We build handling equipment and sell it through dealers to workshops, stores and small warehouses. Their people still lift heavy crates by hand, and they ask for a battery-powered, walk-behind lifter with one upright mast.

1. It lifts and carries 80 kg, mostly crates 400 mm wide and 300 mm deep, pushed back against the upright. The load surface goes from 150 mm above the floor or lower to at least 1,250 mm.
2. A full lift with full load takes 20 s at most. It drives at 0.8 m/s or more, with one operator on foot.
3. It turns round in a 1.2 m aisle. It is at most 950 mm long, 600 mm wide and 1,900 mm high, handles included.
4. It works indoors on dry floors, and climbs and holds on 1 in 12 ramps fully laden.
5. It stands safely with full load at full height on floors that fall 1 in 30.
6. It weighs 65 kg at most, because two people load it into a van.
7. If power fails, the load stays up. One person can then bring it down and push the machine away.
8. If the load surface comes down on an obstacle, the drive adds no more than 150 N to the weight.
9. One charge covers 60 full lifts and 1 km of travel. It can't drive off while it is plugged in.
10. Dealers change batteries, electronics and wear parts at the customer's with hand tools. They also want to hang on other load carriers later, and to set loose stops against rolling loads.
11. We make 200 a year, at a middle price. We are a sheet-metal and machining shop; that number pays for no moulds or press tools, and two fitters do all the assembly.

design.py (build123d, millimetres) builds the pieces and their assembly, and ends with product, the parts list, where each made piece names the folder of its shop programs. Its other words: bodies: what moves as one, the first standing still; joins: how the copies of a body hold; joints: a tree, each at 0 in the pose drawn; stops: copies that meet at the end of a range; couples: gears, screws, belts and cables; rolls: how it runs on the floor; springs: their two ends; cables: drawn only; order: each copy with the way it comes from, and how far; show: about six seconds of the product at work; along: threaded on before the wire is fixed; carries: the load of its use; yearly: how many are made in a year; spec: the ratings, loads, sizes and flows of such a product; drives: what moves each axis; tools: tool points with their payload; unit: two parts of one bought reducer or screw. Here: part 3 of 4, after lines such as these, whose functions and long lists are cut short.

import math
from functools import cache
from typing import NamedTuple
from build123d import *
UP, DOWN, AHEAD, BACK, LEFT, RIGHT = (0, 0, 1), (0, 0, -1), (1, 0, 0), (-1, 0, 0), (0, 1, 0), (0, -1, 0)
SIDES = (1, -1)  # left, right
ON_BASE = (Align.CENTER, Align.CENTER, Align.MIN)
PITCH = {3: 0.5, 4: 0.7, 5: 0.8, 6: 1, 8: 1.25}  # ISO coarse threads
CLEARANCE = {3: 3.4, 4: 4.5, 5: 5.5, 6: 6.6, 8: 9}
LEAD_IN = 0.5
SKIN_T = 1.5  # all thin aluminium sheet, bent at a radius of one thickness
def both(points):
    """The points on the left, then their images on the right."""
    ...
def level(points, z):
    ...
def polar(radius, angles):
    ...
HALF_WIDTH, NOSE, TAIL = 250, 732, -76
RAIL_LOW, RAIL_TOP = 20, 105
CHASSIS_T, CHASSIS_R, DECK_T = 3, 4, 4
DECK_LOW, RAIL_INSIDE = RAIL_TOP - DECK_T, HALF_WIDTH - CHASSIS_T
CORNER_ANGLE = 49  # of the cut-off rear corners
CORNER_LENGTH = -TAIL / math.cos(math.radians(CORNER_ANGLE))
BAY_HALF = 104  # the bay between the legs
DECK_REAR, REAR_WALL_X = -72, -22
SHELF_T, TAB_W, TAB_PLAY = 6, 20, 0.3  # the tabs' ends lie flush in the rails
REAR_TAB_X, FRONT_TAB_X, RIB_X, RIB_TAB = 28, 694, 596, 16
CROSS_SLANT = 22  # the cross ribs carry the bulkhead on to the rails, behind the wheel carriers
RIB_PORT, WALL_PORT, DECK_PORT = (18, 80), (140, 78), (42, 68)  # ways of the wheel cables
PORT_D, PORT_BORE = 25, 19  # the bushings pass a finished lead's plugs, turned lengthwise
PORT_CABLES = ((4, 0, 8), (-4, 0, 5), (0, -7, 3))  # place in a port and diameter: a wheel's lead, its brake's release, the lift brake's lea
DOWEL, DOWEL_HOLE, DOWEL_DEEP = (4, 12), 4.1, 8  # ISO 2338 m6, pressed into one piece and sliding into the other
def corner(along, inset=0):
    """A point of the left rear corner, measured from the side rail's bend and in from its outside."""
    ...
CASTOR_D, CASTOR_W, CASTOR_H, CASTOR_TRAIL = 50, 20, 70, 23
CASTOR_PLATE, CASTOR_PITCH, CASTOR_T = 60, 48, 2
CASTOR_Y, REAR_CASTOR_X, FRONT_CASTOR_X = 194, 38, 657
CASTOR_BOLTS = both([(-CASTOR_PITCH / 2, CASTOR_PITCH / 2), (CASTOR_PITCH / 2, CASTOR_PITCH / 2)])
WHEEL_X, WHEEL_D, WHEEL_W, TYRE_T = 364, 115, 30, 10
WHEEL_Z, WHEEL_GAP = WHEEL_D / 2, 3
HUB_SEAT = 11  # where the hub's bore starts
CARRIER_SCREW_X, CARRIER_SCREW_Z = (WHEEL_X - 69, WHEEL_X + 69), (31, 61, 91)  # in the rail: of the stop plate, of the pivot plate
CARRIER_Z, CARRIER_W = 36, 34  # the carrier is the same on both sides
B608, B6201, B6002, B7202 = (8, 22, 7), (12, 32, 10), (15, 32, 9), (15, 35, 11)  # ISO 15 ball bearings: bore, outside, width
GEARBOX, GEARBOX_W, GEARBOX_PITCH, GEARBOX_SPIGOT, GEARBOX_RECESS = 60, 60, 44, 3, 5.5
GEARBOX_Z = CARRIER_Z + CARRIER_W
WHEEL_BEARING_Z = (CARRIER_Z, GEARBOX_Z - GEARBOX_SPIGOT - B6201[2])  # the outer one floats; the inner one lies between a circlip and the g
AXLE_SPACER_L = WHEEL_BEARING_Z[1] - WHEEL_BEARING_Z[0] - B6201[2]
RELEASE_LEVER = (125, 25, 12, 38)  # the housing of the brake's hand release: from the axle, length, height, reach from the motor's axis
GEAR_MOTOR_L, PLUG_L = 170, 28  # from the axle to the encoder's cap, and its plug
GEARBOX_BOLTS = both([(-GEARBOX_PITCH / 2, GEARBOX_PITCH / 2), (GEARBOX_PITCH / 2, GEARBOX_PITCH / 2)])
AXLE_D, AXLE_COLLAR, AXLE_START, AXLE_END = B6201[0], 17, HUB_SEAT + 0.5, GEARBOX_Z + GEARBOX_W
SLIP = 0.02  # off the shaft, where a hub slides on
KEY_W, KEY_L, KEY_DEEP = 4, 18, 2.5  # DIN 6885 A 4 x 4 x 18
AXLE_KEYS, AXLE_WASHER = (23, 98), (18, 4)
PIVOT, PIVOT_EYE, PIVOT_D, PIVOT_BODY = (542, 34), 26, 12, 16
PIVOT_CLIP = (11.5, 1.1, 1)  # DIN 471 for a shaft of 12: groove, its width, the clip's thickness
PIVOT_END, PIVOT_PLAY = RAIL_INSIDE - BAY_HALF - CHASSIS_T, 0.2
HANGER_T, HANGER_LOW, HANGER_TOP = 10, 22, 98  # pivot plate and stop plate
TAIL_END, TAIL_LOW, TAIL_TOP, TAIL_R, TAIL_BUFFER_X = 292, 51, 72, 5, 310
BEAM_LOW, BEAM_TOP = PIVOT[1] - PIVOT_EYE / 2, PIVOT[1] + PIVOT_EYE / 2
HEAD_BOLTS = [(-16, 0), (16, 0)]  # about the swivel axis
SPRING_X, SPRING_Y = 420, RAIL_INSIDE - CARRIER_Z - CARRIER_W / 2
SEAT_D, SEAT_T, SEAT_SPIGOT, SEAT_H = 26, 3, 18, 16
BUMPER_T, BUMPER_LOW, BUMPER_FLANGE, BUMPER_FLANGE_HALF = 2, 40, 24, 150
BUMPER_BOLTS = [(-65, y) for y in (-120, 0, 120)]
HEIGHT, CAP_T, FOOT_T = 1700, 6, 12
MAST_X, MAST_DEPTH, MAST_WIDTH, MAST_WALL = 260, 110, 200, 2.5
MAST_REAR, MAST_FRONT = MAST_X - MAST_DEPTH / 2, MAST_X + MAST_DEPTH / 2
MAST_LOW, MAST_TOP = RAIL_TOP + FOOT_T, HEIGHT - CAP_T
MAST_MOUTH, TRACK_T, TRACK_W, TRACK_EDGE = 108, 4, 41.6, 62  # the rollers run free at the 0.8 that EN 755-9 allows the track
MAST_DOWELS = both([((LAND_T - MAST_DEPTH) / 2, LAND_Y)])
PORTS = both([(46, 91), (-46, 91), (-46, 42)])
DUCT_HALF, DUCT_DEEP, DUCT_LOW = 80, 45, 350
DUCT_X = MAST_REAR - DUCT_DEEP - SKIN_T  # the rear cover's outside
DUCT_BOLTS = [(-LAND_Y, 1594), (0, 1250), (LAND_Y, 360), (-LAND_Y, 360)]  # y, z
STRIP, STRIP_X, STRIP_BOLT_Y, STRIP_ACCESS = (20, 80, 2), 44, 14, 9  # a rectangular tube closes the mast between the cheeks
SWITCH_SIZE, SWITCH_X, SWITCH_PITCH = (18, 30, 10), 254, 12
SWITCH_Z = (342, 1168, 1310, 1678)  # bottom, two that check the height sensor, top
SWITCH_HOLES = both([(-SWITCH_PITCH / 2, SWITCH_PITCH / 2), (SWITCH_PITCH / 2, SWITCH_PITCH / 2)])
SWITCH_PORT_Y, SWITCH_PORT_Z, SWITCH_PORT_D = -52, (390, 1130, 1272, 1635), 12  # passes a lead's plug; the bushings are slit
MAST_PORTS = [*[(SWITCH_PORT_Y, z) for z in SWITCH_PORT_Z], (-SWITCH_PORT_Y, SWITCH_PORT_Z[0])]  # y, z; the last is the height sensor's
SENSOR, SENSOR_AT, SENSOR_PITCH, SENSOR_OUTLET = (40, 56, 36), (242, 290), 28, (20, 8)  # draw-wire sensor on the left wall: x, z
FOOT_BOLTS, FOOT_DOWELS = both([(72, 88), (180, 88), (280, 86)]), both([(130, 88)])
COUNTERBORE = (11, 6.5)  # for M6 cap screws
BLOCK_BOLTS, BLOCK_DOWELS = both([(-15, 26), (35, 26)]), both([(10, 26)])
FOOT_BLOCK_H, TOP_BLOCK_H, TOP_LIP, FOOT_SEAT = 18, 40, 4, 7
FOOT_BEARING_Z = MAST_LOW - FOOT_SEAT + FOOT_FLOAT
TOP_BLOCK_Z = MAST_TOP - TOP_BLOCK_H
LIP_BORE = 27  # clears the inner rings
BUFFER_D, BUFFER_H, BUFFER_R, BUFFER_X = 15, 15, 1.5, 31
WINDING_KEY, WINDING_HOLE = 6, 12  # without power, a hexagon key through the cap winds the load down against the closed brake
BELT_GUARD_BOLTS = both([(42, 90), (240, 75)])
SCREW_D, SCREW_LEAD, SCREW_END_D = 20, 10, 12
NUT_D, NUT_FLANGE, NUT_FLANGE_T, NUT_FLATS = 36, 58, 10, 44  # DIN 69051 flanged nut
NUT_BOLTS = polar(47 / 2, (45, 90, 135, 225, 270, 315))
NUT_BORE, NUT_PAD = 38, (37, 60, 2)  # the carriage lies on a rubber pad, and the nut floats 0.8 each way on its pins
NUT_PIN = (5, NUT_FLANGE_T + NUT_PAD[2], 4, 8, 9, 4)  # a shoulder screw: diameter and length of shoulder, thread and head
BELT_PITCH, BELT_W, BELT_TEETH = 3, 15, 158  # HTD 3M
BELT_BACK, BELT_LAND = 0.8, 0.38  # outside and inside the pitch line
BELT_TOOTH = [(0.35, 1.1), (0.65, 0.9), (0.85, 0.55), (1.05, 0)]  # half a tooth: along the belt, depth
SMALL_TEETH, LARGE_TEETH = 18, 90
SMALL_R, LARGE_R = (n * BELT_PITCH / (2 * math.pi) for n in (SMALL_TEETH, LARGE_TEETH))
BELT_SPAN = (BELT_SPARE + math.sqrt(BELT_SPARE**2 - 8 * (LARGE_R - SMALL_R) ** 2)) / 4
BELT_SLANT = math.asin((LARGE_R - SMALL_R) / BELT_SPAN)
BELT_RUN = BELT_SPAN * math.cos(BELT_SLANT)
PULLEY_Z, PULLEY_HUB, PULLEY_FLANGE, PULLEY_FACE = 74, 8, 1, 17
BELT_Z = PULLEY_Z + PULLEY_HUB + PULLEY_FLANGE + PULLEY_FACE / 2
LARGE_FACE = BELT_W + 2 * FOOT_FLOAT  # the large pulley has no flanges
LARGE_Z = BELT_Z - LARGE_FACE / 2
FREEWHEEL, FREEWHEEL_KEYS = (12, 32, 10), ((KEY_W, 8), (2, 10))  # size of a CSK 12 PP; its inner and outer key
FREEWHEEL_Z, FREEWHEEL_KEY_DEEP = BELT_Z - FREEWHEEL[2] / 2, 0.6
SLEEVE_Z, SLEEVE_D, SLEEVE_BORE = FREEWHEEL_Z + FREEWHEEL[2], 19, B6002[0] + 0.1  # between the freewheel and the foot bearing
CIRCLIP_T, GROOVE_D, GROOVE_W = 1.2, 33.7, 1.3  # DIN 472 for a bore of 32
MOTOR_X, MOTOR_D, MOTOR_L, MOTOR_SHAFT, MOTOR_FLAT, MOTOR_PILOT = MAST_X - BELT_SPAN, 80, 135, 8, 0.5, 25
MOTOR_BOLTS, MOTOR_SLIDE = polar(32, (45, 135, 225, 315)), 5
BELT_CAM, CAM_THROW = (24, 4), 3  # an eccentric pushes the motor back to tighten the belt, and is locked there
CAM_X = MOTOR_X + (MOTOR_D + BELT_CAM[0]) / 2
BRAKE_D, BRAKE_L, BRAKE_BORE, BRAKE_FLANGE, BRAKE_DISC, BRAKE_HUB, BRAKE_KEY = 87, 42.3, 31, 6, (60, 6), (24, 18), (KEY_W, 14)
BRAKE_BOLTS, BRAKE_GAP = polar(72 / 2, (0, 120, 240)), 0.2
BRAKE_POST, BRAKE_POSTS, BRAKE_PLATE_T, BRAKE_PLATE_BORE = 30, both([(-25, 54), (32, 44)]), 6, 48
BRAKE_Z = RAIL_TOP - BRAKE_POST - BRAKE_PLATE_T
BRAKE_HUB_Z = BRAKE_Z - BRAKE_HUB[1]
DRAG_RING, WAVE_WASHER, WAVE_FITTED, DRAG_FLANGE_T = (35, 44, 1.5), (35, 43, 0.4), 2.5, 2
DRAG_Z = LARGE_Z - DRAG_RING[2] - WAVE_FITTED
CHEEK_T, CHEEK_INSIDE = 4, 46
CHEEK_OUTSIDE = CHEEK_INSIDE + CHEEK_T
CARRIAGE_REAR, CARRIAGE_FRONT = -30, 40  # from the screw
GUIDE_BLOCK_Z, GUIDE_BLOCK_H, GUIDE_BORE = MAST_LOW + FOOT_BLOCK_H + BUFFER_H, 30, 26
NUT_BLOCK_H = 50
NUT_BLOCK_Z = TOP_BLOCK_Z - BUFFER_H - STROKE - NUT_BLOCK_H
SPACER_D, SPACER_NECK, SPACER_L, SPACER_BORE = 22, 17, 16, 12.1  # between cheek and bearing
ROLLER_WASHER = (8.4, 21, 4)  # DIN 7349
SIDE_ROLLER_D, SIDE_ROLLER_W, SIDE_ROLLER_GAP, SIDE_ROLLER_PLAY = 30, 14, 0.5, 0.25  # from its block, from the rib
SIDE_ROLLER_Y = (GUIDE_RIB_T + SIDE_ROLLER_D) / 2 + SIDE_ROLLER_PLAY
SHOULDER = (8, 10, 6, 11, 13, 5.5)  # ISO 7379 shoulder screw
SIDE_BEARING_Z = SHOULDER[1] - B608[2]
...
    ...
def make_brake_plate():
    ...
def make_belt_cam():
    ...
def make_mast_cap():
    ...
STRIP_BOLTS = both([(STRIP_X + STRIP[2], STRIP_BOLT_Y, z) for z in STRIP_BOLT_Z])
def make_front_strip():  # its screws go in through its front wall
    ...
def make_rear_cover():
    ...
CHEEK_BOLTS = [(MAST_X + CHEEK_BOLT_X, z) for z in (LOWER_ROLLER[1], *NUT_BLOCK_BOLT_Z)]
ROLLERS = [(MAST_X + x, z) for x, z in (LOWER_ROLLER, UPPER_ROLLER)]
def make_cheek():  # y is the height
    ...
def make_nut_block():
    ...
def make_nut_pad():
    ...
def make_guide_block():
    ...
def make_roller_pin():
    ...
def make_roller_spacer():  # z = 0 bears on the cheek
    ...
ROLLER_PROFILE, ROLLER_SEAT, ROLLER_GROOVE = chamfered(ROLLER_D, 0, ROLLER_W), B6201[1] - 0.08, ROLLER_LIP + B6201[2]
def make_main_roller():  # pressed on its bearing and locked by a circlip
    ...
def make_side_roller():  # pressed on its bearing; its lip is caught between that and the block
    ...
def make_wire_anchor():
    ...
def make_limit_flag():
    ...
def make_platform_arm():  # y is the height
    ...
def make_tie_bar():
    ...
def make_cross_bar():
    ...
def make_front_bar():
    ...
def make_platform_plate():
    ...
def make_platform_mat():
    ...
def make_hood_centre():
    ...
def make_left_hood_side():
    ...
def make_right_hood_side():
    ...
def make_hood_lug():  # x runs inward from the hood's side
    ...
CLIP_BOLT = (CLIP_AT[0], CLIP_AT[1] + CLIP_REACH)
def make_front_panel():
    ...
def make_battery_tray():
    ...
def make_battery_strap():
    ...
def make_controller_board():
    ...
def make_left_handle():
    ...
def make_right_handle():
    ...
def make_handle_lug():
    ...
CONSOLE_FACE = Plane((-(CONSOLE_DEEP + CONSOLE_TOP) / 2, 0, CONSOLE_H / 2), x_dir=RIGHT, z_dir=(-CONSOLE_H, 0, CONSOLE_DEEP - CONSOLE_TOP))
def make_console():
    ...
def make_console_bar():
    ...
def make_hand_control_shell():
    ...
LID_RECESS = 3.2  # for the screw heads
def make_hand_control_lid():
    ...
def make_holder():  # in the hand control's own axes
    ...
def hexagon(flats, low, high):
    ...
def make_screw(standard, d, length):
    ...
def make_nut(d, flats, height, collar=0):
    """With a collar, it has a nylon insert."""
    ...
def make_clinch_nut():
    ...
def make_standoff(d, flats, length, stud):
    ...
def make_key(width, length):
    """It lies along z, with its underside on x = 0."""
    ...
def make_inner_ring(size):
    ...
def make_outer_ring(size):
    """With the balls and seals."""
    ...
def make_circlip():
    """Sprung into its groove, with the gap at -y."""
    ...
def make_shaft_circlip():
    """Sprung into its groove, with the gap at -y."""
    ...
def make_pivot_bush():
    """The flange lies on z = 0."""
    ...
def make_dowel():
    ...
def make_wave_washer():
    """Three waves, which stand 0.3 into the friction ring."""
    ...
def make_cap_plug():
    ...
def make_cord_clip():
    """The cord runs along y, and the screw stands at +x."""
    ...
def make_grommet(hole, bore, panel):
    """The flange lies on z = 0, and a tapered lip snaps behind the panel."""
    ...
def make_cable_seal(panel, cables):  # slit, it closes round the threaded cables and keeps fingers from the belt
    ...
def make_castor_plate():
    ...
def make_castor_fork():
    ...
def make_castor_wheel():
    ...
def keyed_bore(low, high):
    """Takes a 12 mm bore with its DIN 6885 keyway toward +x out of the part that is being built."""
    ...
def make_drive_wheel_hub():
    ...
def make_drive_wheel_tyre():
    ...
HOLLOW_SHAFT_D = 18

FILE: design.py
def make_gear_motor_case():
    """About the axle; gearbox, motor, brake, encoder and the M16 socket follow each other toward -x."""
    with BuildPart() as case:
        with BuildSketch(Plane.XY.offset(GEARBOX_Z)):
            RectangleRounded(GEARBOX, GEARBOX, 6)
        extrude(amount=GEARBOX_W)
        add(ring(LIP_BORE, B6201[1] - 0.05, GEARBOX_Z - GEARBOX_SPIGOT, GEARBOX_Z))
        r, brake, cap = GEARBOX_W / 2 - 1, GEAR_MOTOR_L - 45, GEAR_MOTOR_L - 15
        add(Plane((0, 0, GEARBOX_Z + GEARBOX_W / 2), z_dir=BACK) * turned(
            [(0, GEARBOX / 2), (r, GEARBOX / 2), (r, brake, 2), (r - 3, brake), (r - 3, cap, 2), (r - 8, cap), (r - 8, GEAR_MOTOR_L, 3),
             (8, GEAR_MOTOR_L), (8, GEAR_MOTOR_L + 8), (0, GEAR_MOTOR_L + 8)]))
        with Locations((-RELEASE_LEVER[0], 0, GEARBOX_Z + GEARBOX_W / 2)):
            Box(*RELEASE_LEVER[1:], align=(Align.MAX, Align.CENTER, Align.MIN))
        drill(drilled(level(GEARBOX_BOLTS, AXLE_END), DOWN, 10, GEARBOX_RECESS))
        drill(drilled(level(GEARBOX_BOLTS, GEARBOX_Z), UP, CLEARANCE[5], GEARBOX_W) + drilled([(0, 0, GEARBOX_Z)], UP, HOLLOW_SHAFT_D + 0.1, GEARBOX_W))
    return case.part


def make_gear_motor_shaft():
    with BuildPart() as shaft:
        add(ring(0, HOLLOW_SHAFT_D, GEARBOX_Z - GEARBOX_SPIGOT, AXLE_END + 1))
        keyed_bore(0, AXLE_END + 1)
    return shaft.part


def make_motor_plug():
    with BuildPart() as plug:
        add(turned([(0, 8.2), (8, 8.2), (8, 0), (10, 0, 0.5), (10, 11, 0.5), (9, 11), (9, PLUG_L - 6), (6, PLUG_L), (0, PLUG_L)]))
    return plug.part


TOP_BEARING_Z = TOP_BLOCK_Z + TOP_LIP
LOCK_NUT_Z, LOCK_NUT_H = TOP_BEARING_Z + 2 * B7202[2], 8.5
SCREW_TOP = LOCK_NUT_Z + LOCK_NUT_H + 2
THREAD_Z, SCREW_LOW, SEAT_END = FOOT_BEARING_Z + B6002[2], BRAKE_HUB_Z + 0.3, SLEEVE_Z + 0.5


def make_ball_screw():
    """Bought with its ends machined; its origin is on the floor. A screw in its lower end clamps brake hub, freewheel, sleeves and foot bearing."""
    end, foot, journal, r, top = SCREW_END_D / 2, B6002[0] / 2, B7202[0] / 2, SCREW_D / 2, SCREW_TOP
    with BuildPart() as screw:
        add(turned([(0, SCREW_LOW), (end - LEAD_IN, SCREW_LOW), (end, SCREW_LOW + LEAD_IN), (end, SEAT_END), (foot - LEAD_IN, SEAT_END), (foot, SEAT_END + LEAD_IN),
                    (foot, THREAD_Z), (r - 1, THREAD_Z), (r, THREAD_Z + 1), (r, TOP_BEARING_Z), (journal, TOP_BEARING_Z), (journal, top - LEAD_IN), (journal - LEAD_IN, top), (0, top)]))
        add([keyway(end, BELT_Z, FREEWHEEL_KEYS[0][1]), keyway(end, BRAKE_Z - BRAKE_HUB[1] / 2, BRAKE_KEY[1]), hexagon(WINDING_KEY, top - 8, top)], mode=Mode.SUBTRACT)
        drill(tapped([(0, 0, SCREW_LOW)], UP, 4, 11))
    return screw.part


def make_ball_nut():
    """The flange bears on z = 0."""
    with BuildPart() as nut:
        with BuildSketch():
            Circle(NUT_FLANGE / 2)
            Rectangle(NUT_FLATS, NUT_FLANGE, mode=Mode.INTERSECT)
            with Locations(NUT_BOLTS):
                Circle(CLEARANCE[6] / 2, mode=Mode.SUBTRACT)
        extrude(amount=-NUT_FLANGE_T)
        Cylinder((NUT_D - SLIP) / 2, NUT_BLOCK_H - 1, align=ON_BASE)
        Hole(SCREW_D / 2 + 0.05, NUT_BLOCK_H)
    return nut.part


def make_lock_nut():
    """GUK M15 x 1: four slots, and a nylon ring in its collar."""
    slotted = LOCK_NUT_H - 3
    with BuildPart() as nut:
        add(turned([(B7202[0] / 2, 0), (10.5, 0), (12, 1), (12, slotted), (10, slotted), (10, LOCK_NUT_H, 1), (B7202[0] / 2, LOCK_NUT_H)]))
        with PolarLocations(12, 4):
            Box(3.6, 4, 2 * slotted, mode=Mode.SUBTRACT)
    return nut.part


def belt_point(s, h):
    """s along the loop from the small pulley's left tangent, h outside the pitch line; the large pulley is at the origin."""
    normal = math.pi / 2 + BELT_SLANT
    for centre, radius, wrap in ((-BELT_SPAN, SMALL_R, 0), (0, LARGE_R, math.pi + 2 * BELT_SLANT), (-BELT_SPAN, SMALL_R, math.pi - 2 * BELT_SLANT)):
        turn = min(s / radius, wrap)
        normal, s = normal - turn, s - turn * radius
        if s < BELT_RUN:
            return centre + (radius + h) * math.cos(normal) + s * math.sin(normal), (radius + h) * math.sin(normal) - s * math.cos(normal)
        s -= BELT_RUN


BELT_STEP = (2 * BELT_RUN + math.pi * (SMALL_R + LARGE_R) + 2 * BELT_SLANT * (LARGE_R - SMALL_R)) / BELT_TEETH


def make_belt():
    tooth = [(-u, depth) for u, depth in reversed(BELT_TOOTH)] + BELT_TOOTH
    with BuildPart() as belt:
        with BuildSketch():
            with BuildLine():
                for side in SIDES:
                    a, b = ((x, side * y) for x, y in (belt_point(0, BELT_BACK), belt_point(BELT_RUN, BELT_BACK)))
                    Line(a, b)
                ThreePointArc(b, (LARGE_R + BELT_BACK, 0), (b[0], -b[1]))
                ThreePointArc(a, (-BELT_SPAN - SMALL_R - BELT_BACK, 0), (a[0], -a[1]))
            make_face()
            add(outline([belt_point((k + 0.5) * BELT_STEP + u, -BELT_LAND - depth) for k in range(BELT_TEETH) for u, depth in tooth]), mode=Mode.SUBTRACT)
        extrude(amount=BELT_W / 2, both=True)
    return belt.part


def pulley_teeth(teeth, centre, tooth_in_mesh):
    """The toothed outline, turned so that this tooth of the belt lies in a groove."""
    r, (x, y) = teeth * BELT_PITCH / (2 * math.pi) - BELT_LAND, belt_point((tooth_in_mesh + 0.5) * BELT_STEP, 0)
    groove = [(-1.15, 0), (-0.75, 1.28), (0.75, 1.28), (1.15, 0)]
    start = math.atan2(y, x - centre)
    return outline([polar(r - depth, [math.degrees(start + 2 * math.pi * k / teeth + u / r)])[0] for k in range(teeth) for u, depth in groove])


SMALL_HUB, LARGE_HUB = 20, DRAG_RING[1]

def make_motor_pulley():
    low = PULLEY_HUB + PULLEY_FLANGE
    with BuildPart() as small:
        Cylinder(SMALL_HUB / 2, PULLEY_HUB, align=ON_BASE)
        with Locations((0, 0, PULLEY_HUB), (0, 0, low + PULLEY_FACE)):
            Cylinder(SMALL_R + 2, PULLEY_FLANGE, align=ON_BASE)
        extrude(Pos(0, 0, low) * pulley_teeth(SMALL_TEETH, -BELT_SPAN, BELT_TEETH - 4), PULLEY_FACE)
        Hole(MOTOR_SHAFT / 2, 2 * PULLEY_FACE)
        drill(drilled([(0, SMALL_HUB / 2, PULLEY_HUB / 2)], RIGHT, 4, SMALL_HUB / 2))  # for the set screw
    return small.part


OUTER_KEY_R = FREEWHEEL[1] / 2 - FREEWHEEL_KEY_DEEP


def make_screw_pulley():
    """Bought bored for the freewheel."""
    seat, key, recess = FREEWHEEL_Z - LARGE_Z, FREEWHEEL_KEYS[1][0], 7
    with BuildPart() as large:
        extrude(pulley_teeth(LARGE_TEETH, 0, BELT_TEETH // 2), LARGE_FACE)
        for low in (0, LARGE_FACE - recess):  # beside the web
            add(ring(LARGE_HUB, 2 * (LARGE_R - recess), low, low + recess), mode=Mode.SUBTRACT)
        add([bearing_seat(FREEWHEEL[1], 0, seat + FREEWHEEL[2], LARGE_FACE), circlip_groove(seat - GROOVE_W)], mode=Mode.SUBTRACT)
        Box(OUTER_KEY_R + key + 0.1, key, seat + FREEWHEEL[2], align=(Align.MIN, Align.CENTER, Align.MIN), mode=Mode.SUBTRACT)
    return large.part


def make_freewheel_inner_ring():
    with BuildPart() as inner:
        add(make_inner_ring(FREEWHEEL))
        keyed_bore(0, FREEWHEEL[2])
    return inner.part


def make_freewheel_outer_ring():
    with BuildPart() as outer:
        add(make_outer_ring(FREEWHEEL))
        with Locations((OUTER_KEY_R, 0, 0)):
            Box(1, FREEWHEEL_KEYS[1][0], FREEWHEEL[2], align=(Align.MIN, Align.CENTER, Align.MIN), mode=Mode.SUBTRACT)
    return outer.part


def make_lift_motor():
    """The mounting face is on z = 0."""
    r = MOTOR_D / 2
    with BuildPart() as motor:
        add(turned([(0, -2), (MOTOR_PILOT / 2, -2), (MOTOR_PILOT / 2, 0), (r, 0, 1), (r, 14), (r - 1, 14), (r - 1, MOTOR_L - 24), (r, MOTOR_L - 24), (r, MOTOR_L, 3), (0, MOTOR_L)]))
        Hole(MOTOR_SHAFT / 2 + 0.05, MOTOR_L - 5)
        add(ring(0, 48, 20, MOTOR_L - 20), mode=Mode.SUBTRACT)  # the armature's room
        drill(drilled(level(MOTOR_BOLTS, 0), UP, 5, 11))
    return motor.part


def make_lift_rotor():
    r, end = MOTOR_SHAFT / 2, PULLEY_Z - MAST_LOW
    with BuildPart() as rotor:
        add(turned([(0, end), (r - LEAD_IN, end), (r, end + LEAD_IN), (r, 20.1), (23, 20.1), (23, MOTOR_L - 45), (12, MOTOR_L - 45), (12, MOTOR_L - 20.1),
                    (r, MOTOR_L - 20.1), (r, MOTOR_L - 6), (0, MOTOR_L - 6)]))
        with Locations((0, r - MOTOR_FLAT, end)):
            Box(MOTOR_SHAFT, r, 20, align=(Align.CENTER, Align.MIN, Align.MIN), mode=Mode.SUBTRACT)
    return rotor.part


def make_brake_body():
    """From its mounting face: the friction flange, and on three sleeves the armature plate and the coil."""
    armature = BRAKE_FLANGE + BRAKE_DISC[1] + 2 * BRAKE_GAP
    with BuildPart() as body:
        add([ring(BRAKE_BORE, BRAKE_D, 0, BRAKE_FLANGE), ring(BRAKE_BORE, BRAKE_D, armature, BRAKE_L)])
        add(ring(BRAKE_D - 4, BRAKE_D, armature + 5, armature + 5.5), mode=Mode.SUBTRACT)
        with Locations(BRAKE_BOLTS):
            Cylinder(4, BRAKE_L, align=ON_BASE)
            Hole(CLEARANCE[4] / 2, BRAKE_L)
    return body.part


def make_brake_disc():
    """With the hub, on whose splines it slides."""
    with BuildPart() as disc:
        Cylinder(BRAKE_HUB[0] / 2, BRAKE_HUB[1], align=ON_BASE)
        add(ring(0, BRAKE_DISC[0], BRAKE_FLANGE + BRAKE_GAP, BRAKE_FLANGE + BRAKE_GAP + BRAKE_DISC[1]))
        keyed_bore(0, BRAKE_HUB[1])
    return disc.part


def make_buffer():
    with BuildPart() as buffer:
        add(turned([(0, -10), (2, -10), (2, 0), (BUFFER_D / 2, 0), (BUFFER_D / 2, BUFFER_H, BUFFER_R), (0, BUFFER_H)]))
    return buffer.part


def make_shoulder_screw(d, length, thread, reach, head, height):
    r, top = thread / 2, length + height
    with BuildPart() as screw:
        add(turned([(0, -reach), (r - LEAD_IN, -reach), (r, LEAD_IN - reach), (r, 0), (d / 2, 0), (d / 2, length), (head / 2, length), (head / 2, top, 0.6), (0, top)]))
        add(hexagon(d / 2, length + 2, top), mode=Mode.SUBTRACT)
    return screw.part


def make_limit_switch():
    with BuildPart() as switch:
        Box(*SWITCH_SIZE, align=ON_BASE)
        fillet(switch.edges().filter_by(Axis.Z), 1.5)
        drill(drilled(level(SWITCH_HOLES, 0), UP, 3, 8))
    return switch.part


def make_height_sensor():
    """It lies on z = 0, and its wire leaves toward +y."""
    with BuildPart() as sensor:
        Box(*SENSOR, align=ON_BASE)
        fillet(sensor.edges().filter_by(Axis.Z), 3)
        add(Solid.make_cylinder(4, SENSOR_OUTLET[1], Plane((0, SENSOR[1] / 2, SENSOR_OUTLET[0]), z_dir=LEFT)))
        drill(drilled([(side * SENSOR_PITCH / 2, 0, 0) for side in SIDES], UP, 3, 8))
    return sensor.part


def make_brush_strip():
    with BuildPart() as brush:
        Box(TRACK_T - 1, MAST_MOUTH / 2 - CHEEK_OUTSIDE - 0.2, MAST_L - 2, align=(Align.CENTER, Align.MAX, Align.MIN))
    return brush.part


def make_battery():
    """Its tabs are at the -y end, plus at +x."""
    with BuildPart() as battery:
        Box(*BATTERY, align=(Align.CENTER, Align.MIN, Align.MIN))
        fillet(battery.edges().filter_by(Axis.Z), 3)
        with Locations([(side * BATTERY_TABS[0], BATTERY_TABS[1], BATTERY[2]) for side in SIDES]):
            Box(*BATTERY_TAB, align=ON_BASE)
    return battery.part


def make_battery_terminal():
    with BuildPart() as terminal:
        Box(*TERMINAL, align=ON_BASE)
        fillet(terminal.edges().filter_by(Axis.Z), 1)
        Box(BATTERY_TAB[0] - TERMINAL_GRIP, *BATTERY_TAB[1:], align=ON_BASE, mode=Mode.SUBTRACT)
    return terminal.part


def make_strap_pad():
    with BuildPart() as pad:
        Box(*STRAP_PAD, align=(Align.CENTER, Align.CENTER, Align.MAX))
    return pad.part


def eared_box(size, ear):
    """A case with two fixing ears and two terminal studs."""
    with BuildPart() as case:
        Box(*size, align=ON_BASE)
        fillet(case.edges().filter_by(Axis.Z), 3)
        with BuildSketch():
            SlotCenterToCenter(2 * ear, 12, rotation=90)
        extrude(amount=3)
        drill(drilled(both([(0, ear, 0)]), UP, CLEARANCE[4], 3))
        with Locations(both([(0, size[1] / 4, size[2])])):
            Cylinder(2.5, 8, align=ON_BASE)
    return case.part


def make_contactor():
    return eared_box(CONTACTOR, CONTACTOR_EAR)


def make_fuse_holder():
    return eared_box(FUSE, FUSE_EAR)


def make_lead_fuse():
    return eared_box(LEAD_FUSE, LEAD_FUSE_EAR)


def panel_barrel(d, collar, rise, deep):
    """The collar bears on z = 0, the threaded barrel goes into the panel."""
    return turned([(0, -deep), (d / 2 - 1, -deep), (d / 2 - 1, -10), (d / 2, -10), (d / 2, 0), (collar / 2, 0), (collar / 2, rise, min(1.2, rise / 2)), (0, rise)])


STOP_HEAD, STOP_RISE, STOP_TRAVEL, STOP_STEM, STOP_COLLAR, STOP_DEEP = 32, 25, 4, 12, 5, 24


def make_stop_body():
    with BuildPart() as body:
        add(panel_barrel(16, 21, STOP_COLLAR, STOP_DEEP))
        drill(drilled([(0, 0, STOP_COLLAR)], DOWN, STOP_STEM + 0.1, STOP_COLLAR + STOP_TRAVEL + 4))
    return body.part


def make_stop_head():
    under = STOP_COLLAR + STOP_TRAVEL + 2
    with BuildPart() as head:
        add(turned([(0, -4), (STOP_STEM / 2, -4), (STOP_STEM / 2, under), (STOP_HEAD / 2, under, 1.5), (STOP_HEAD / 2, STOP_RISE, 8), (0, STOP_RISE)]))
    return head.part


def make_key_switch():
    with BuildPart() as switch:
        add(panel_barrel(16, 20, 4, STOP_DEEP))
        with BuildSketch(Plane.XZ):
            with Locations((0, 11)):
                Circle(8)
                Circle(2, mode=Mode.SUBTRACT)
        extrude(amount=1, both=True)
    return switch.part


def make_release_knob():
    with BuildPart() as knob:
        add(panel_barrel(16, 20, 3, RELEASE_DEEP))
        add(turned([(0, 3), (5, 3), (5, 14), (15, 16, 1), (15, 24, 4), (0, 24)]))
    return knob.part


def make_charge_socket():  # its live contacts lie deep in their holes
    with BuildPart() as socket:
        add(panel_barrel(16, 19, 6, 16))
        drill(drilled(level(polar(3.5, (0, 120, 240)), 6), DOWN, 2.5, 12))
    return socket.part


def make_display():
    """Its glass stands in the console's window."""
    with BuildPart() as display:
        Box(*DISPLAY, align=(Align.CENTER, Align.CENTER, Align.MAX))
        with BuildSketch():
            RectangleRounded(WINDOW[0] - 0.6, WINDOW[1] - 0.6, 2)
        extrude(amount=CONSOLE_WALL - 0.3)
    return display.part


def make_thumb_stick():
    with BuildPart() as stick:
        add(panel_barrel(STICK_D, 30, 2, 15))
        add(turned([(0, 2), (11, 2), (8, 5), (12, 6), (12, 9, 2), (0, 9)]))
    return stick.part


def make_lift_button():
    with BuildPart() as button:
        add(panel_barrel(16, 22, 3, 15))
        add(turned([(0, 3), (9, 3), (9, 7, 2.5), (0, 7)]))
    return button.part


def make_enabling_switch():
    with BuildPart() as switch:
        add(panel_barrel(16, 22, 2, 12))
        add(turned([(0, 2), (9, 2), (9, ENABLE_SUNK - 1, 2.5), (0, ENABLE_SUNK - 1)]))
    return switch.part


def make_cord_elbow():
    """The cord leaves toward -y."""
    with BuildPart() as elbow:
        add(turned([(0, -8), (6, -8), (6, 0), (8, 0), (8, 3), (6, 3), (6, ELBOW_REACH), (0, ELBOW_REACH)]))
        with Locations((0, 0, ELBOW_REACH)):
            Sphere(10)
        add(Plane((0, 0, ELBOW_REACH), z_dir=RIGHT) * turned([(0, 0), (5, 0), (5, 12), (6.5, 12), (6.5, ELBOW_DROP, 2), (0, ELBOW_DROP)]))
        drill(drilled([(0, 0, -8)], UP, CORD_D + 2, ELBOW_REACH + 11) + drilled([(0, -ELBOW_DROP, ELBOW_REACH)], LEFT, CORD_D + 1, ELBOW_DROP))
    return elbow.part


# ---------------------------------------------------------------- places

def facing(point, way, x_dir=None):
    return Plane(point, x_dir=x_dir, z_dir=way).location


def seats(points, way=UP):
    return [facing(point, way) for point in points]


def within(frames, places):
    return [frame * place for frame in frames for place in places]


def put(part, places):
    return [place * part for place in places]


def screws(name, places):
    return put(make_screw(*SCREWS[name]), places)


def upright(y):
    """For a flat piece drawn in x and height, which then reaches from y toward the right."""
    return facing((0, y, 0), RIGHT, AHEAD)


def on_screw(z):
    return Pos(MAST_X, 0, z)


CASTORS = [Pos(REAR_CASTOR_X, side * CASTOR_Y, CASTOR_H) for side in SIDES] + [Pos(FRONT_CASTOR_X, side * CASTOR_Y, CASTOR_H) * Rot(0, 0, 180) for side in SIDES]
AXLES = [facing((WHEEL_X, side * RAIL_INSIDE, WHEEL_Z), (0, -side, 0), (side, 0, 0)) for side in SIDES]
GEAR_MOTORS = [AXLES[0] * Rot(0, 0, 180), AXLES[1]]  # both point ahead
CROSS_RIBS = [Pos(MAST_FRONT - CHASSIS_T / 2, s * (BAY_HALF + CHASSIS_T * (1 + math.sin(math.radians(CROSS_SLANT)) / 2))) * Rot(0, 0, s * CROSS_SLANT)
              * facing((-s * CHASSIS_T / 2, 0, 0), (s, 0, 0), (0, s, 0)) for s in SIDES]
RIB_PORTS = [rib * Pos(*RIB_PORT, CHASSIS_T) for rib in CROSS_RIBS]
WHEEL_BEARINGS = within(AXLES, [Pos(0, 0, z) for z in WHEEL_BEARING_Z])
PIVOTS = [facing((PIVOT[0], side * RAIL_INSIDE, PIVOT[1]), (0, -side, 0), (side, 0, 0)) for side in SIDES]
SPRING_SEATS = [facing((SPRING_X, side * SPRING_Y, z), way) for z, way in ((BEAM_TOP, UP), (DECK_LOW, DOWN)) for side in SIDES]
BRAKE = facing((MAST_X, 0, BRAKE_Z), DOWN, AHEAD)
DOWELS = [*level(FOOT_DOWELS, DECK_LOW), *[(MAST_X + x, y, z) for points, z in ((MAST_DOWELS, MAST_LOW - DOWEL[1] / 2), (MAST_DOWELS + BLOCK_DOWELS, HEIGHT - DOWEL[1])) for x, y in points]]
AXLE_ENDS = [*within(AXLES, [facing((0, 0, HUB_SEAT), DOWN), Pos(0, 0, AXLE_END + 1)]), facing((MAST_X, 0, BRAKE_HUB_Z), DOWN)]  # the last is that of the lift screw
TOP_BEARINGS = [on_screw(TOP_BEARING_Z + k * B7202[2]) for k in range(2)]
PINS = [facing((x, side * CHEEK_OUTSIDE, z), (0, side, 0)) for side in SIDES for x, z in ROLLERS]
ROLLER_LIPS = within(PINS, [facing((0, 0, SPACER_L + ROLLER_GROOVE), DOWN)])
SIDE_PINS = seats(both([(MAST_X + CARRIAGE_REAR, SIDE_ROLLER_Y, z) for z in (GUIDE_BLOCK_Z + GUIDE_BLOCK_H / 2, NUT_BLOCK_Z + NUT_BLOCK_H / 2)]), BACK)
SIDE_BEARINGS = within(SIDE_PINS, [Pos(0, 0, SIDE_BEARING_Z)])
CHEEK_SCREWS = [facing((x, side * (CHEEK_OUTSIDE + FLAG_T * (z > NUT_BLOCK_Z)), z), (0, side, 0)) for side in SIDES for x, z in CHEEK_BOLTS]
MOTOR = Pos(MOTOR_X, 0, MAST_LOW)
CONSOLE = Pos(DUCT_X, 0, CONSOLE_Z)
STOP, KEY_SWITCH = (CONSOLE * facing((CONSOLE_SWITCH[0], side * DUCT_HALF, CONSOLE_SWITCH[1]), (0, side, 0), AHEAD) for side in (-1, 1))
HAND_CONTROL = facing((DUCT_X - HOLDER_T, 0, PENDANT_Z), BACK, RIGHT)
STICK, BUTTON = (HAND_CONTROL * Pos(0, y, PENDANT[2]) for y in (STICK_Y, BUTTON_Y))
ENABLE = HAND_CONTROL * facing((0, ENABLE_Y, ENABLE_SUNK), DOWN, AHEAD)
ELBOW = HAND_CONTROL * facing((PENDANT[0] / 2, ELBOW_Y, ELBOW_Z), AHEAD, DOWN)
SOCKET = facing((PANEL_X, *CHARGE_SOCKET), AHEAD)
RELEASES = seats(both([(PANEL_X, *RELEASE_AT)]), AHEAD)
CLIP = facing((PANEL_X - SKIN_T, *CLIP_AT), BACK, UP)
LUG_X = PANEL_X - SKIN_T - HOOD_LUG[2]
BATTERIES = [Pos(BATTERY_X, 0, BATTERY_Z) * Rot(0, 0, 90 - 90 * s) for s in SIDES]
GUARDS = [Pos(*heel) * Rot(0, 0, side * CORNER_ANGLE) for side, heel in zip(SIDES, both([corner(CORNER_LENGTH)]))]
BELT_GUARD_Z = DECK_LOW - DUCT_DEEP  # on the same standoffs as the rear cover


def behind(place, panel):
    """A nut on the back of a panel."""
    return place * facing((0, 0, -panel), DOWN, AHEAD)


if __name__ == "__main__":
    assembly = Compound(children=[
        Location() * make_chassis_deck(),  # Chassis deck-1
        Location() * make_left_rail(),  # Left rail-1
        Location() * make_right_rail(),  # Right rail-1
        *put(make_inner_wall(), [upright(BAY_HALF + CHASSIS_T), upright(-BAY_HALF)]),  # Inner wall
        facing((REAR_WALL_X, 0, 0), AHEAD, LEFT) * make_rear_wall(),  # Rear wall-1
        facing((MAST_FRONT - CHASSIS_T, 0, RAIL_LOW), AHEAD, LEFT) * make_bulkhead(),  # Bulkhead-1
        *put(make_deck_doubler(), [Pos(0, 0, DECK_LOW - DECK_T), facing((0, 0, DECK_LOW), DOWN, AHEAD)]),  # Deck doubler
        *put(make_rear_shelf(), [Pos(REAR_CASTOR_X, CASTOR_Y, CASTOR_H), facing((REAR_CASTOR_X, -CASTOR_Y, CASTOR_H + SHELF_T), DOWN, AHEAD)]),  # Rear shelf
        *put(make_leg_tie(), [Pos(FRONT_CASTOR_X, CASTOR_Y, CASTOR_H), facing((FRONT_CASTOR_X, -CASTOR_Y, CASTOR_H + SHELF_T), DOWN, AHEAD)]),  # Leg tie
        *put(make_leg_rib(), [facing((RIB_X - s * CHASSIS_T / 2, s * (BAY_HALF + CHASSIS_T), 0), (s, 0, 0), (0, s, 0)) for s in SIDES]),  # Leg rib
        *put(make_cross_rib(), CROSS_RIBS),  # Cross rib
        *put(make_cable_seal(DECK_T, PORT_CABLES), seats(level(both([DECK_PORT]), RAIL_TOP))),  # Deck grommet
        *put(make_grommet(PORT_D, PORT_BORE, CHASSIS_T), RIB_PORTS),  # Wall grommet
        *put(make_cable_seal(CHASSIS_T, PORT_CABLES[:2]), [facing((WALL_PORT[0], s * BAY_HALF, WALL_PORT[1]), (0, -s, 0), UP) for s in SIDES]),  # Cable seal
        *put(make_castor_plate(), CASTORS),  # Castor plate
        *put(make_castor_fork(), CASTORS),  # Castor fork
        *put(make_castor_wheel(), CASTORS),  # Castor wheel
        *screws("Castor screw", within(CASTORS, seats(level(CASTOR_BOLTS, -CASTOR_T), DOWN))),  # Castor screw
        Location() * make_bumper(),  # Bumper-1
        GUARDS[0] * make_left_corner_guard(),  # Left corner guard-1
        GUARDS[1] * make_right_corner_guard(),  # Right corner guard-1
        Location() * make_skirt(),  # Skirt-1
        *screws("Bumper screw", seats(level(BUMPER_BOLTS, RAIL_TOP + BUMPER_T + SKIN_T))),  # Bumper screw
        Pos(0, 0, BELT_GUARD_Z - SKIN_T) * make_belt_guard(),  # Belt guard-1
        *put(make_standoff(4, 7, DUCT_DEEP, 6), seats(level(BELT_GUARD_BOLTS, DECK_LOW), DOWN)),  # Belt guard standoff
        *screws("Belt guard screw", seats(level(BELT_GUARD_BOLTS, BELT_GUARD_Z - SKIN_T), DOWN)),  # Belt guard screw

        *put(make_wheel_carrier(), [upright(RAIL_INSIDE - CARRIER_Z), upright(GEARBOX_Z - RAIL_INSIDE)]),  # Wheel carrier
        *put(make_front_shelf(), CASTORS[2:]),  # Front shelf
        *screws("Shelf screw", within(CASTORS[2:], seats(level(HEAD_BOLTS, 0), DOWN))),  # Shelf screw
        *put(make_pivot_plate(), [upright(RAIL_INSIDE), upright(HANGER_T - RAIL_INSIDE)]),  # Pivot plate
        *put(make_stop_plate(), [facing((CARRIER_SCREW_X[0] + s * HANGER_T / 2, s * RAIL_INSIDE, 0), (-s, 0, 0), (0, -s, 0)) for s in SIDES]),  # Stop plate
        *screws("Carrier screw", [facing((x, s * HALF_WIDTH, z), (0, s, 0)) for s in SIDES for x in CARRIER_SCREW_X for z in CARRIER_SCREW_Z]),  # Carrier screw
        *put(make_pivot_pin(), PIVOTS),  # Pivot pin
        *put(make_pivot_bush(), within(PIVOTS, [facing((0, 0, CARRIER_Z), DOWN), Pos(0, 0, GEARBOX_Z)])),  # Pivot bush
        *put(make_shaft_circlip(), within(PIVOTS, [Pos(0, 0, PIVOT_GROOVE_Z + PIVOT_CLIP[1] - PIVOT_CLIP[2])])),  # Pivot circlip
        *screws("Pivot screw", within(PIVOTS, [Pos(0, 0, PIVOT_END + CHASSIS_T)])),  # Pivot screw
        *put(make_spring_seat(), SPRING_SEATS),  # Spring seat
        *screws("Seat screw", within(SPRING_SEATS, [Pos(0, 0, SEAT_H)])),  # Seat screw
        *put(make_wheel_spring(), within(SPRING_SEATS[:2], [Pos(0, 0, SEAT_T)])),  # Wheel spring
        *put(make_axle_spacer(), within(AXLES, [Pos(0, 0, WHEEL_BEARING_Z[1] - AXLE_SPACER_L)])),  # Axle spacer
        *put(make_outer_ring(B6201), WHEEL_BEARINGS),  # Wheel bearing outer ring
        *put(make_inner_ring(B6201), WHEEL_BEARINGS),  # Wheel bearing inner ring
        *put(make_wheel_axle(), AXLES),  # Wheel axle
        *put(make_key(KEY_W, KEY_L), within(AXLES, [Pos(AXLE_D / 2 - KEY_DEEP, 0, z) for z in AXLE_KEYS])),  # Axle key
        *put(make_drive_wheel_hub(), AXLES),  # Drive wheel hub
        *put(make_drive_wheel_tyre(), AXLES),  # Drive wheel tyre
        *put(make_gear_motor_case(), GEAR_MOTORS),  # Gear motor case
        *put(make_gear_motor_shaft(), AXLES),  # Gear motor shaft
        *put(make_motor_plug(), within(GEAR_MOTORS, [facing((-GEAR_MOTOR_L, 0, GEARBOX_Z + GEARBOX_W / 2), BACK)])),  # Motor plug
        *screws("Gearbox screw", within(AXLES, seats(level(GEARBOX_BOLTS, AXLE_END - GEARBOX_RECESS)))),  # Gearbox screw
        *put(make_axle_washer(), AXLE_ENDS),  # Axle washer
        *screws("Axle screw", within(AXLE_ENDS, [Pos(0, 0, AXLE_WASHER[1])])),  # Axle screw

        on_screw(RAIL_TOP) * make_mast_foot(),  # Mast foot-1
        *screws("Foot screw", seats(level(FOOT_BOLTS, DECK_LOW - DECK_T), DOWN)),  # Foot screw
        *put(make_dowel(), seats(DOWELS)),  # Dowel
        on_screw(MAST_LOW) * make_mast(),  # Mast-1
        *screws("Mast screw", within([on_screw(RAIL_TOP)], seats(level(PORTS, COUNTERBORE[1]), DOWN))),  # Mast screw
        on_screw(MAST_LOW) * make_foot_bearing_block(),  # Foot bearing block-1
        *screws("Foot block screw", within([on_screw(MAST_LOW)], seats(level(BLOCK_BOLTS, FOOT_BLOCK_H)))),  # Foot block screw
        on_screw(FOOT_BEARING_Z) * make_outer_ring(B6002),  # Foot bearing outer ring-1
        on_screw(FOOT_BEARING_Z) * make_inner_ring(B6002),  # Foot bearing inner ring-1
        on_screw(SLEEVE_Z) * make_bearing_sleeve(),  # Bearing sleeve-1
        on_screw(TOP_BLOCK_Z) * make_top_bearing_block(),  # Top bearing block-1
        *put(make_outer_ring(B7202), TOP_BEARINGS),  # Top bearing outer ring
        *put(make_inner_ring(B7202), TOP_BEARINGS),  # Top bearing inner ring
        on_screw(LOCK_NUT_Z) * make_lock_nut(),  # Bearing lock nut-1
        on_screw(LOCK_NUT_Z) * make_bearing_ring(),  # Bearing ring-1
        on_screw(MAST_TOP) * make_mast_cap(),  # Mast cap-1
        on_screw(HEIGHT) * make_cap_plug(),  # Cap plug-1
        *screws("Cap screw", within([on_screw(HEIGHT)], seats(level(PORTS + BLOCK_BOLTS, 0)))),  # Cap screw
        *put(make_buffer(), [Pos(MAST_X + BUFFER_X, 0, MAST_LOW + FOOT_BLOCK_H), facing((MAST_X + BUFFER_X, 0, TOP_BLOCK_Z), DOWN), *seats(both([(TAIL_BUFFER_X, SPRING_Y, TAIL_TOP)]))]),  # Buffer
        *put(make_limit_switch(), [facing((SWITCH_X, MAST_WALL - MAST_WIDTH / 2, z), LEFT, AHEAD) for z in SWITCH_Z]),  # Limit switch
        facing((SENSOR_AT[0], MAST_WIDTH / 2 - MAST_WALL, SENSOR_AT[1]), RIGHT, AHEAD) * make_height_sensor(),  # Height sensor-1
        *screws("Switch screw", [facing((x, s * MAST_WIDTH / 2, z), (0, s, 0)) for s, bolts in ((-1, SWITCH_BOLTS), (1, SENSOR_BOLTS)) for x, z in bolts]),  # Switch screw
        *put(make_grommet(SWITCH_PORT_D, 5, MAST_WALL), seats([(MAST_REAR, y, z) for y, z in MAST_PORTS], BACK)),  # Mast grommet
        *put(make_brush_strip(), [Pos(MAST_FRONT - TRACK_T / 2, s * y, MAST_LOW + 1) * Rot(0, 0, 90 - 90 * s) for y in (MAST_MOUTH / 2, -STRIP[1] / 2) for s in SIDES]),  # Brush strip
        on_screw(0) * make_front_strip(),  # Front strip-1
        *screws("Strip screw", within([on_screw(0)], seats(STRIP_BOLTS, AHEAD))),  # Strip screw
        Location() * make_rear_cover(),  # Rear cover-1
        *put(make_standoff(4, 7, DUCT_DEEP, 6), seats([(MAST_REAR, y, z) for y, z in DUCT_BOLTS], BACK)),  # Cover standoff
        *screws("Cover screw", seats([(DUCT_X, y, z) for y, z in DUCT_BOLTS], BACK)),  # Cover screw
        facing((DUCT_X, 0, CONSOLE_PORT_Z), BACK) * make_grommet(PORT_D, PORT_BORE, SKIN_T),  # Cover grommet-1

        MOTOR * make_lift_motor(),  # Lift motor-1
        MOTOR * make_lift_rotor(),  # Lift rotor-1
        *put(ring(5.3, 10, 0, 1), within([MOTOR], seats(level(MOTOR_BOLTS, -FOOT_T), DOWN))),  # Motor washer
        *screws("Motor screw", within([MOTOR], seats(level(MOTOR_BOLTS, -FOOT_T - 1), DOWN))),  # Motor screw

        Pos(CAM_X, 0, MAST_LOW) * make_belt_cam(),  # Belt cam-1
        *screws("Cam screw", [Pos(CAM_X, CAM_THROW, MAST_LOW + BELT_CAM[1])]),  # Cam screw
        *put(make_standoff(6, 10, BRAKE_POST, 10), within([on_screw(RAIL_TOP)], seats(level(BRAKE_POSTS, 0), DOWN))),  # Brake standoff
        on_screw(BRAKE_Z) * make_brake_plate(),  # Brake plate-1
        *screws("Brake plate screw", within([BRAKE], seats(level(BRAKE_POSTS, 0)))),  # Brake plate screw
        BRAKE * make_brake_body(),  # Brake body-1
        BRAKE * make_brake_disc(),  # Brake disc-1
        BRAKE * Pos(SCREW_END_D / 2 - KEY_DEEP, 0, BRAKE_HUB[1] / 2) * make_key(*BRAKE_KEY),  # Brake key-1
        *screws("Brake screw", within([BRAKE], seats(level(BRAKE_BOLTS, BRAKE_L)))),  # Brake screw
        on_screw(BRAKE_Z) * make_brake_sleeve(),  # Brake sleeve-1
        on_screw(DRAG_Z) * make_wave_washer(),  # Wave washer-1
        on_screw(DRAG_Z + WAVE_FITTED) * ring(*DRAG_RING[:2], 0, DRAG_RING[2]),  # Friction ring-1
        Pos(MOTOR_X, 0, PULLEY_Z) * make_motor_pulley(),  # Motor pulley-1
        on_screw(LARGE_Z) * make_screw_pulley(),  # Screw pulley-1
        on_screw(FREEWHEEL_Z) * make_freewheel_outer_ring(),  # Freewheel outer ring-1
        on_screw(FREEWHEEL_Z) * make_freewheel_inner_ring(),  # Freewheel inner ring-1
        Pos(MAST_X + SCREW_END_D / 2 - KEY_DEEP, 0, BELT_Z) * make_key(*FREEWHEEL_KEYS[0]),  # Freewheel key-1
        Pos(MAST_X + OUTER_KEY_R, 0, BELT_Z) * make_key(*FREEWHEEL_KEYS[1]),  # Pulley key-1
        *put(make_circlip(), [*within(ROLLER_LIPS, [Pos(0, 0, ROLLER_GROOVE)]), on_screw(FREEWHEEL_Z - CIRCLIP_T), *within(AXLES, [Pos(0, 0, WHEEL_BEARING_Z[1] - CIRCLIP_T)])]),  # Circlip
        *screws("Pulley set screw", seats([(MOTOR_X, MOTOR_SHAFT / 2 - MOTOR_FLAT + SCREWS["Pulley set screw"][2], PULLEY_Z + PULLEY_HUB / 2)], LEFT)),  # Pulley set screw
        on_screw(BELT_Z) * make_belt(),  # Belt-1
        on_screw(0) * make_ball_screw(),  # Ball screw-1
        on_screw(NUT_BLOCK_Z - NUT_PAD[2]) * make_ball_nut(),  # Ball nut-1

        on_screw(NUT_BLOCK_Z - NUT_PAD[2]) * make_nut_pad(),  # Nut pad-1
        on_screw(NUT_BLOCK_Z) * make_nut_block(),  # Nut block-1
        *put(make_shoulder_screw(*NUT_PIN), within([on_screw(NUT_BLOCK_Z)], seats(level(NUT_BOLTS, 0), DOWN))),  # Ball nut screw
        on_screw(GUIDE_BLOCK_Z) * make_guide_block(),  # Guide block-1
        *put(make_cheek(), [upright(CHEEK_OUTSIDE), upright(-CHEEK_INSIDE)]),  # Cheek
        Location() * make_limit_flag(),  # Limit flag-1
        Location() * make_wire_anchor(),  # Wire anchor-1
        *screws("Cheek screw", CHEEK_SCREWS),  # Cheek screw
        *put(make_roller_pin(), seats([(x, 0, z) for x, z in ROLLERS], LEFT)),  # Roller pin
        *put(make_roller_spacer(), PINS),  # Roller spacer
        *put(make_main_roller(), ROLLER_LIPS),  # Main roller
        *put(make_outer_ring(B6201), within(PINS, [Pos(0, 0, SPACER_L)])),  # Roller bearing outer ring
        *put(make_inner_ring(B6201), within(PINS, [Pos(0, 0, SPACER_L)])),  # Roller bearing inner ring
        *put(ring(*ROLLER_WASHER[:2], 0, ROLLER_WASHER[2]), within(PINS, [Pos(0, 0, SPACER_L + B6201[2])])),  # Roller washer
        *screws("Roller screw", within(PINS, [Pos(0, 0, SPACER_L + B6201[2] + ROLLER_WASHER[2])])),  # Roller screw
        *put(make_side_roller(), within(SIDE_PINS, [Pos(0, 0, SIDE_ROLLER_GAP)])),  # Side roller
        *put(make_outer_ring(B608), SIDE_BEARINGS),  # Side bearing outer ring
        *put(make_inner_ring(B608), SIDE_BEARINGS),  # Side bearing inner ring
        *put(ring(SHOULDER[0] + 0.1, 12, 0, SIDE_BEARING_Z), SIDE_PINS),  # Side spacer
        *put(make_shoulder_screw(*SHOULDER), SIDE_PINS),  # Shoulder screw

        *put(make_platform_arm(), [upright(CHEEK_OUTSIDE + ARM_T), upright(-CHEEK_OUTSIDE)]),  # Platform arm
        Pos(TIE_BAR[0], 0, PLATFORM_LOW - BAR_T) * make_tie_bar(),  # Tie bar-1
        Pos(CROSS_BAR[0], 0, PLATFORM_LOW - BAR_T) * make_cross_bar(),  # Cross bar-1
        Pos(FRONT_BAR[0], 0, PLATFORM_LOW - BAR_T) * make_front_bar(),  # Front bar-1
        Pos(0, 0, PLATFORM_LOW) * make_platform_plate(),  # Platform plate-1
        Pos(0, 0, PLATFORM_LOW + PLATE_T) * make_platform_mat(),  # Platform mat-1
        *screws("Plate screw", seats(level(PLATE_BOLTS, PLATFORM_LOW + PLATE_T))),  # Plate screw
        *screws("Mat screw", seats(level(MAT_BOLTS, PLATFORM_TOP))),  # Mat screw
        *screws("Arm screw", [facing((x, s * (CHEEK_OUTSIDE + ARM_T), z), (0, s, 0)) for s in SIDES for x, z in ARM_BOLTS]),  # Arm screw
        *put(make_nut(8, 13, 6.8, 2.4), [facing((x, s * CHEEK_INSIDE, z), (0, -s, 0)) for s in SIDES for x, z in ARM_BOLTS]),  # Arm nut

        Location() * make_hood_centre(),  # Hood centre-1
        Location() * make_left_hood_side(),  # Left hood side-1
        Location() * make_right_hood_side(),  # Right hood side-1
        *put(make_hood_lug(), [facing((LUG_X, s * HOOD_FOOT[1], HOOD_LUG_Z), AHEAD, (0, -s, 0)) for s in SIDES]),  # Hood lug
        *put(make_clinch_nut(), seats([(LUG_X, y, z) for y, z in HOOD_BOLTS], BACK)),  # Hood nut
        *screws("Hood screw", seats([(PANEL_X, y, z) for y, z in HOOD_BOLTS], AHEAD)),  # Hood screw
        Pos(*COIL_AT, HOOD_TOP) * make_grommet(CORD_PORT_D, CORD_D, SKIN_T),  # Cord grommet-1
        Location() * make_front_panel(),  # Front panel-1
        *screws("Panel screw", seats(level(PANEL_BOLTS, RAIL_TOP + SKIN_T))),  # Panel screw
        SOCKET * make_charge_socket(),  # Charge socket-1
        *put(make_release_knob(), RELEASES),  # Release knob
        CLIP * make_cord_clip(),  # Cord clip-1
        *screws("Clip screw", seats([(PANEL_X, *CLIP_BOLT)], AHEAD)),  # Clip screw
        CLIP * Pos(CLIP_REACH, 0, 2 * CLIP_T) * ring(4.3, 9, 0, 0.8),  # Clip washer-1
        CLIP * Pos(CLIP_REACH, 0, 2 * CLIP_T + 0.8) * make_nut(4, 7, 3.2, 1.8),  # Clip nut-1
        Pos(BATTERY_X, 0, RAIL_TOP) * make_battery_tray(),  # Battery tray-1
        *put(make_battery(), BATTERIES),  # Battery
        *put(make_battery_terminal(), within(BATTERIES, [Pos(s * BATTERY_TABS[0], BATTERY_TABS[1], BATTERY[2]) for s in SIDES])),  # Battery terminal
        *put(make_standoff(5, 8, STRAP_POST, 8), seats(level(STRAP_BOLTS, BATTERY_Z))),  # Strap post
        Pos(BATTERY_X, 0, STRAP_Z) * make_battery_strap(),  # Battery strap-1
        *put(make_strap_pad(), seats(both([(BATTERY_X, STRAP_PAD_Y, STRAP_Z)]))),  # Strap pad
        *screws("Strap screw", seats(level(STRAP_BOLTS, STRAP_Z + STRAP_T))),  # Strap screw
        Pos(*BOARD_AT, RAIL_TOP + BOARD_STAND) * make_controller_board(),  # Controller board-1
        *put(make_standoff(3, 5.5, BOARD_STAND, 6), seats(level(BOARD_BOLTS, RAIL_TOP))),  # Board standoff
        *screws("Board screw", seats(level(BOARD_BOLTS, RAIL_TOP + BOARD_STAND + BOARD[2]))),  # Board screw
        Pos(*CONTACTOR_AT, RAIL_TOP) * make_contactor(),  # Contactor-1
        Pos(*FUSE_AT, FUSE_Z) * make_fuse_holder(),  # Fuse holder-1
        *screws("Fuse screw", seats(both([(BATTERY_X, FUSE_EAR, FUSE_Z + 3)]))),  # Fuse screw
        *put(make_lead_fuse(), [Pos(*at, RAIL_TOP) for at in LEAD_FUSES]),  # Lead fuse
        *screws("Electrics screw", seats(level(ELECTRIC_BOLTS, RAIL_TOP + 3))),  # Electrics screw

        Location() * make_left_handle(),  # Left handle-1
        Location() * make_right_handle(),  # Right handle-1
        *put(make_handle_lug(), seats([(LUG_START, y, z) for y, z in LUGS], AHEAD)),  # Handle lug
        *screws("Handle screw", seats([(MAST_REAR + MAST_WALL, y, z) for y, z in LUGS], AHEAD)),  # Handle screw
        CONSOLE * make_console(),  # Console-1
        *put(make_console_bar(), [CONSOLE * facing((-CONSOLE_BAR / 2, 0, z), way, AHEAD) for z, (_, way) in zip(CONSOLE_BAR_Z, CONSOLE_ENDS)]),  # Console bar
        *screws("Console bar screw", within([CONSOLE], seats([(SKIN_T, y, z) for y, z in CONSOLE_BOLTS], AHEAD))),  # Console bar screw
        *screws("Console screw", within([CONSOLE], [facing(p, -Vector(way)) for z, way in CONSOLE_ENDS for p in both([(-CONSOLE_BAR / 2, CONSOLE_SCREW_Y, z)])])),  # Console screw
        CONSOLE * CONSOLE_FACE.offset(-CONSOLE_WALL).location * make_display(),  # Display-1
        STOP * make_stop_body(),  # Emergency stop body-1
        STOP * make_stop_head(),  # Emergency stop head-1
        KEY_SWITCH * make_key_switch(),  # Key switch-1
        *put(make_nut(16, 19, 2.5), [behind(STOP, CONSOLE_SIDE), behind(KEY_SWITCH, CONSOLE_SIDE), behind(BUTTON, PENDANT_WALL),
                                     *[behind(place, SKIN_T) for place in (SOCKET, *RELEASES)], behind(ENABLE, PENDANT_WALL)]),  # Panel nut
        HAND_CONTROL * make_holder(),  # Holder-1
        *screws("Holder screw", within([HAND_CONTROL], [Pos(0, y, 0) for y in HOLDER_BOLTS])),  # Holder screw
        *put(make_nut(4, 7, 3.2, 1.8), seats([(DUCT_X + SKIN_T, 0, PENDANT_Z + z) for z in HOLDER_BOLTS], AHEAD)),  # Holder nut
        HAND_CONTROL * make_hand_control_shell(),  # Hand control shell-1
        HAND_CONTROL * make_hand_control_lid(),  # Hand control lid-1
        *screws("Hand control screw", within([HAND_CONTROL], seats(level(PENDANT_BOLTS, LID_RECESS), DOWN))),  # Hand control screw
        STICK * make_thumb_stick(),  # Thumb stick-1
        behind(STICK, PENDANT_WALL) * make_nut(STICK_D, 26, 2.5),  # Stick nut-1
        BUTTON * make_lift_button(),  # Lift button-1
        ENABLE * make_enabling_switch(),  # Enabling switch-1
        ELBOW * make_cord_elbow(),  # Cord elbow-1
        behind(ELBOW, PENDANT_WALL) * Rot(0, 0, 90) * make_nut(12, 15, 2.8),  # Elbow nut-1
    ])


# ---------------------------------------------------------------- the product

def copies(name, *numbers):
    """copies("Pin", 3) are the first three, copies("Pin", 2, 4) the second to the fourth."""
    first, last = numbers if len(numbers) == 2 else (1, numbers[0])
    return [f"{name}-{k}" for k in range(first, last + 1)]


def nth(k, *names):
    return [f"{name}-{k}" for name in names]


def made(material, finish, *names):
    return {name: {"folder": name.lower().replace(" ", "_"), "material": material, "finish": finish} for name in names}


def bought(name, material, finish, grams, *threads):
    return {"bought": name, "material": material, "finish": finish, "grams": grams, **({"threads": list(threads)} if threads else {})}


def male(d, pitch, start, end):
    start, end = ([0, 0, p] if isinstance(p, (int, float)) else list(p) for p in (start, end))
    return {"male": True, "d": d, "pitch": pitch, "from": start, "to": end}


def female(d, pitch, start, end):
    return {**male(d, pitch, start, end), "male": False}


def standoff(d, length, grams, stud=6):
    return bought(f"male-female hexagon standoff M{d} x {length} + {stud}", "brass", "nickel", grams, male(d, PITCH[d], 0, -stud), female(d, PITCH[d], length, max(length - 10, 2)))


def lock_nut(d, pitch, flats, height, grams):
    return bought(f"hex lock nut M{d}x{pitch}, {flats} across flats, {height} high", "brass", "nickel", grams, female(d, pitch, 0, height))


def grommet(hole, bore, panel, kind="push-in"):
    return bought(f"{kind} cable bushing, hole {hole}, bore {bore}, for a {panel} mm panel", "rubber EPDM", "black rubber", round(hole / 10, 1))


SHEET, BAR, BLUE, STAINLESS = "aluminium 5052-H32", "aluminium 6061-T6", "#1434e6 paint", "stainless steel 304"
CASTOR = "swivel castor, top plate 60 x 60, 50 x 20 polyurethane, 60 kg"
DRIVE_WHEEL = "drive wheel 115 x 30, polyurethane on aluminium, keyed bore 12, 150 kg"
GEAR_MOTOR = "right-angle gear motor 24 V 90 W, gearbox 20:1, 150 rpm, 4.5 N m, hollow shaft 12, with Hall encoder and spring brake with cable hand release"
LIFT_MOTOR = "permanent-magnet DC motor 24 V 250 W, 3000 rpm, 0.8 N m, 80 x 135"
LIFT_BRAKE = "spring-applied brake 4 N m, 24 V 20 W, with friction flange, keyed bore 12, 87 x 42"
BALL_SCREW = "ball screw and nut 20 x 10, thread 1540 long, 11 kN"
ANGULAR = "angular contact ball bearing 7202 B-2RS, 15 x 35 x 11"
SPRAG = "sprag freewheel 12 x 32 x 10, keyways inside and outside, 9 N m"
STOP_BUTTON = "emergency stop button 16 mm, 32 mm head, twist release, 2 NC, 24 V 3 A"

PIECES = {
    **made(SHEET, "#a9abad aluminium", "Chassis deck", "Left rail", "Right rail", "Inner wall", "Rear wall", "Bulkhead", "Deck doubler", "Leg rib", "Cross rib", "Rear shelf", "Leg tie"),
    **made(SHEET, "aluminium", "Front shelf", "Belt guard", "Pivot plate", "Stop plate", "Brake plate", "Mast cap", "Rear cover", "Platform arm", "Platform plate", "Battery tray"),
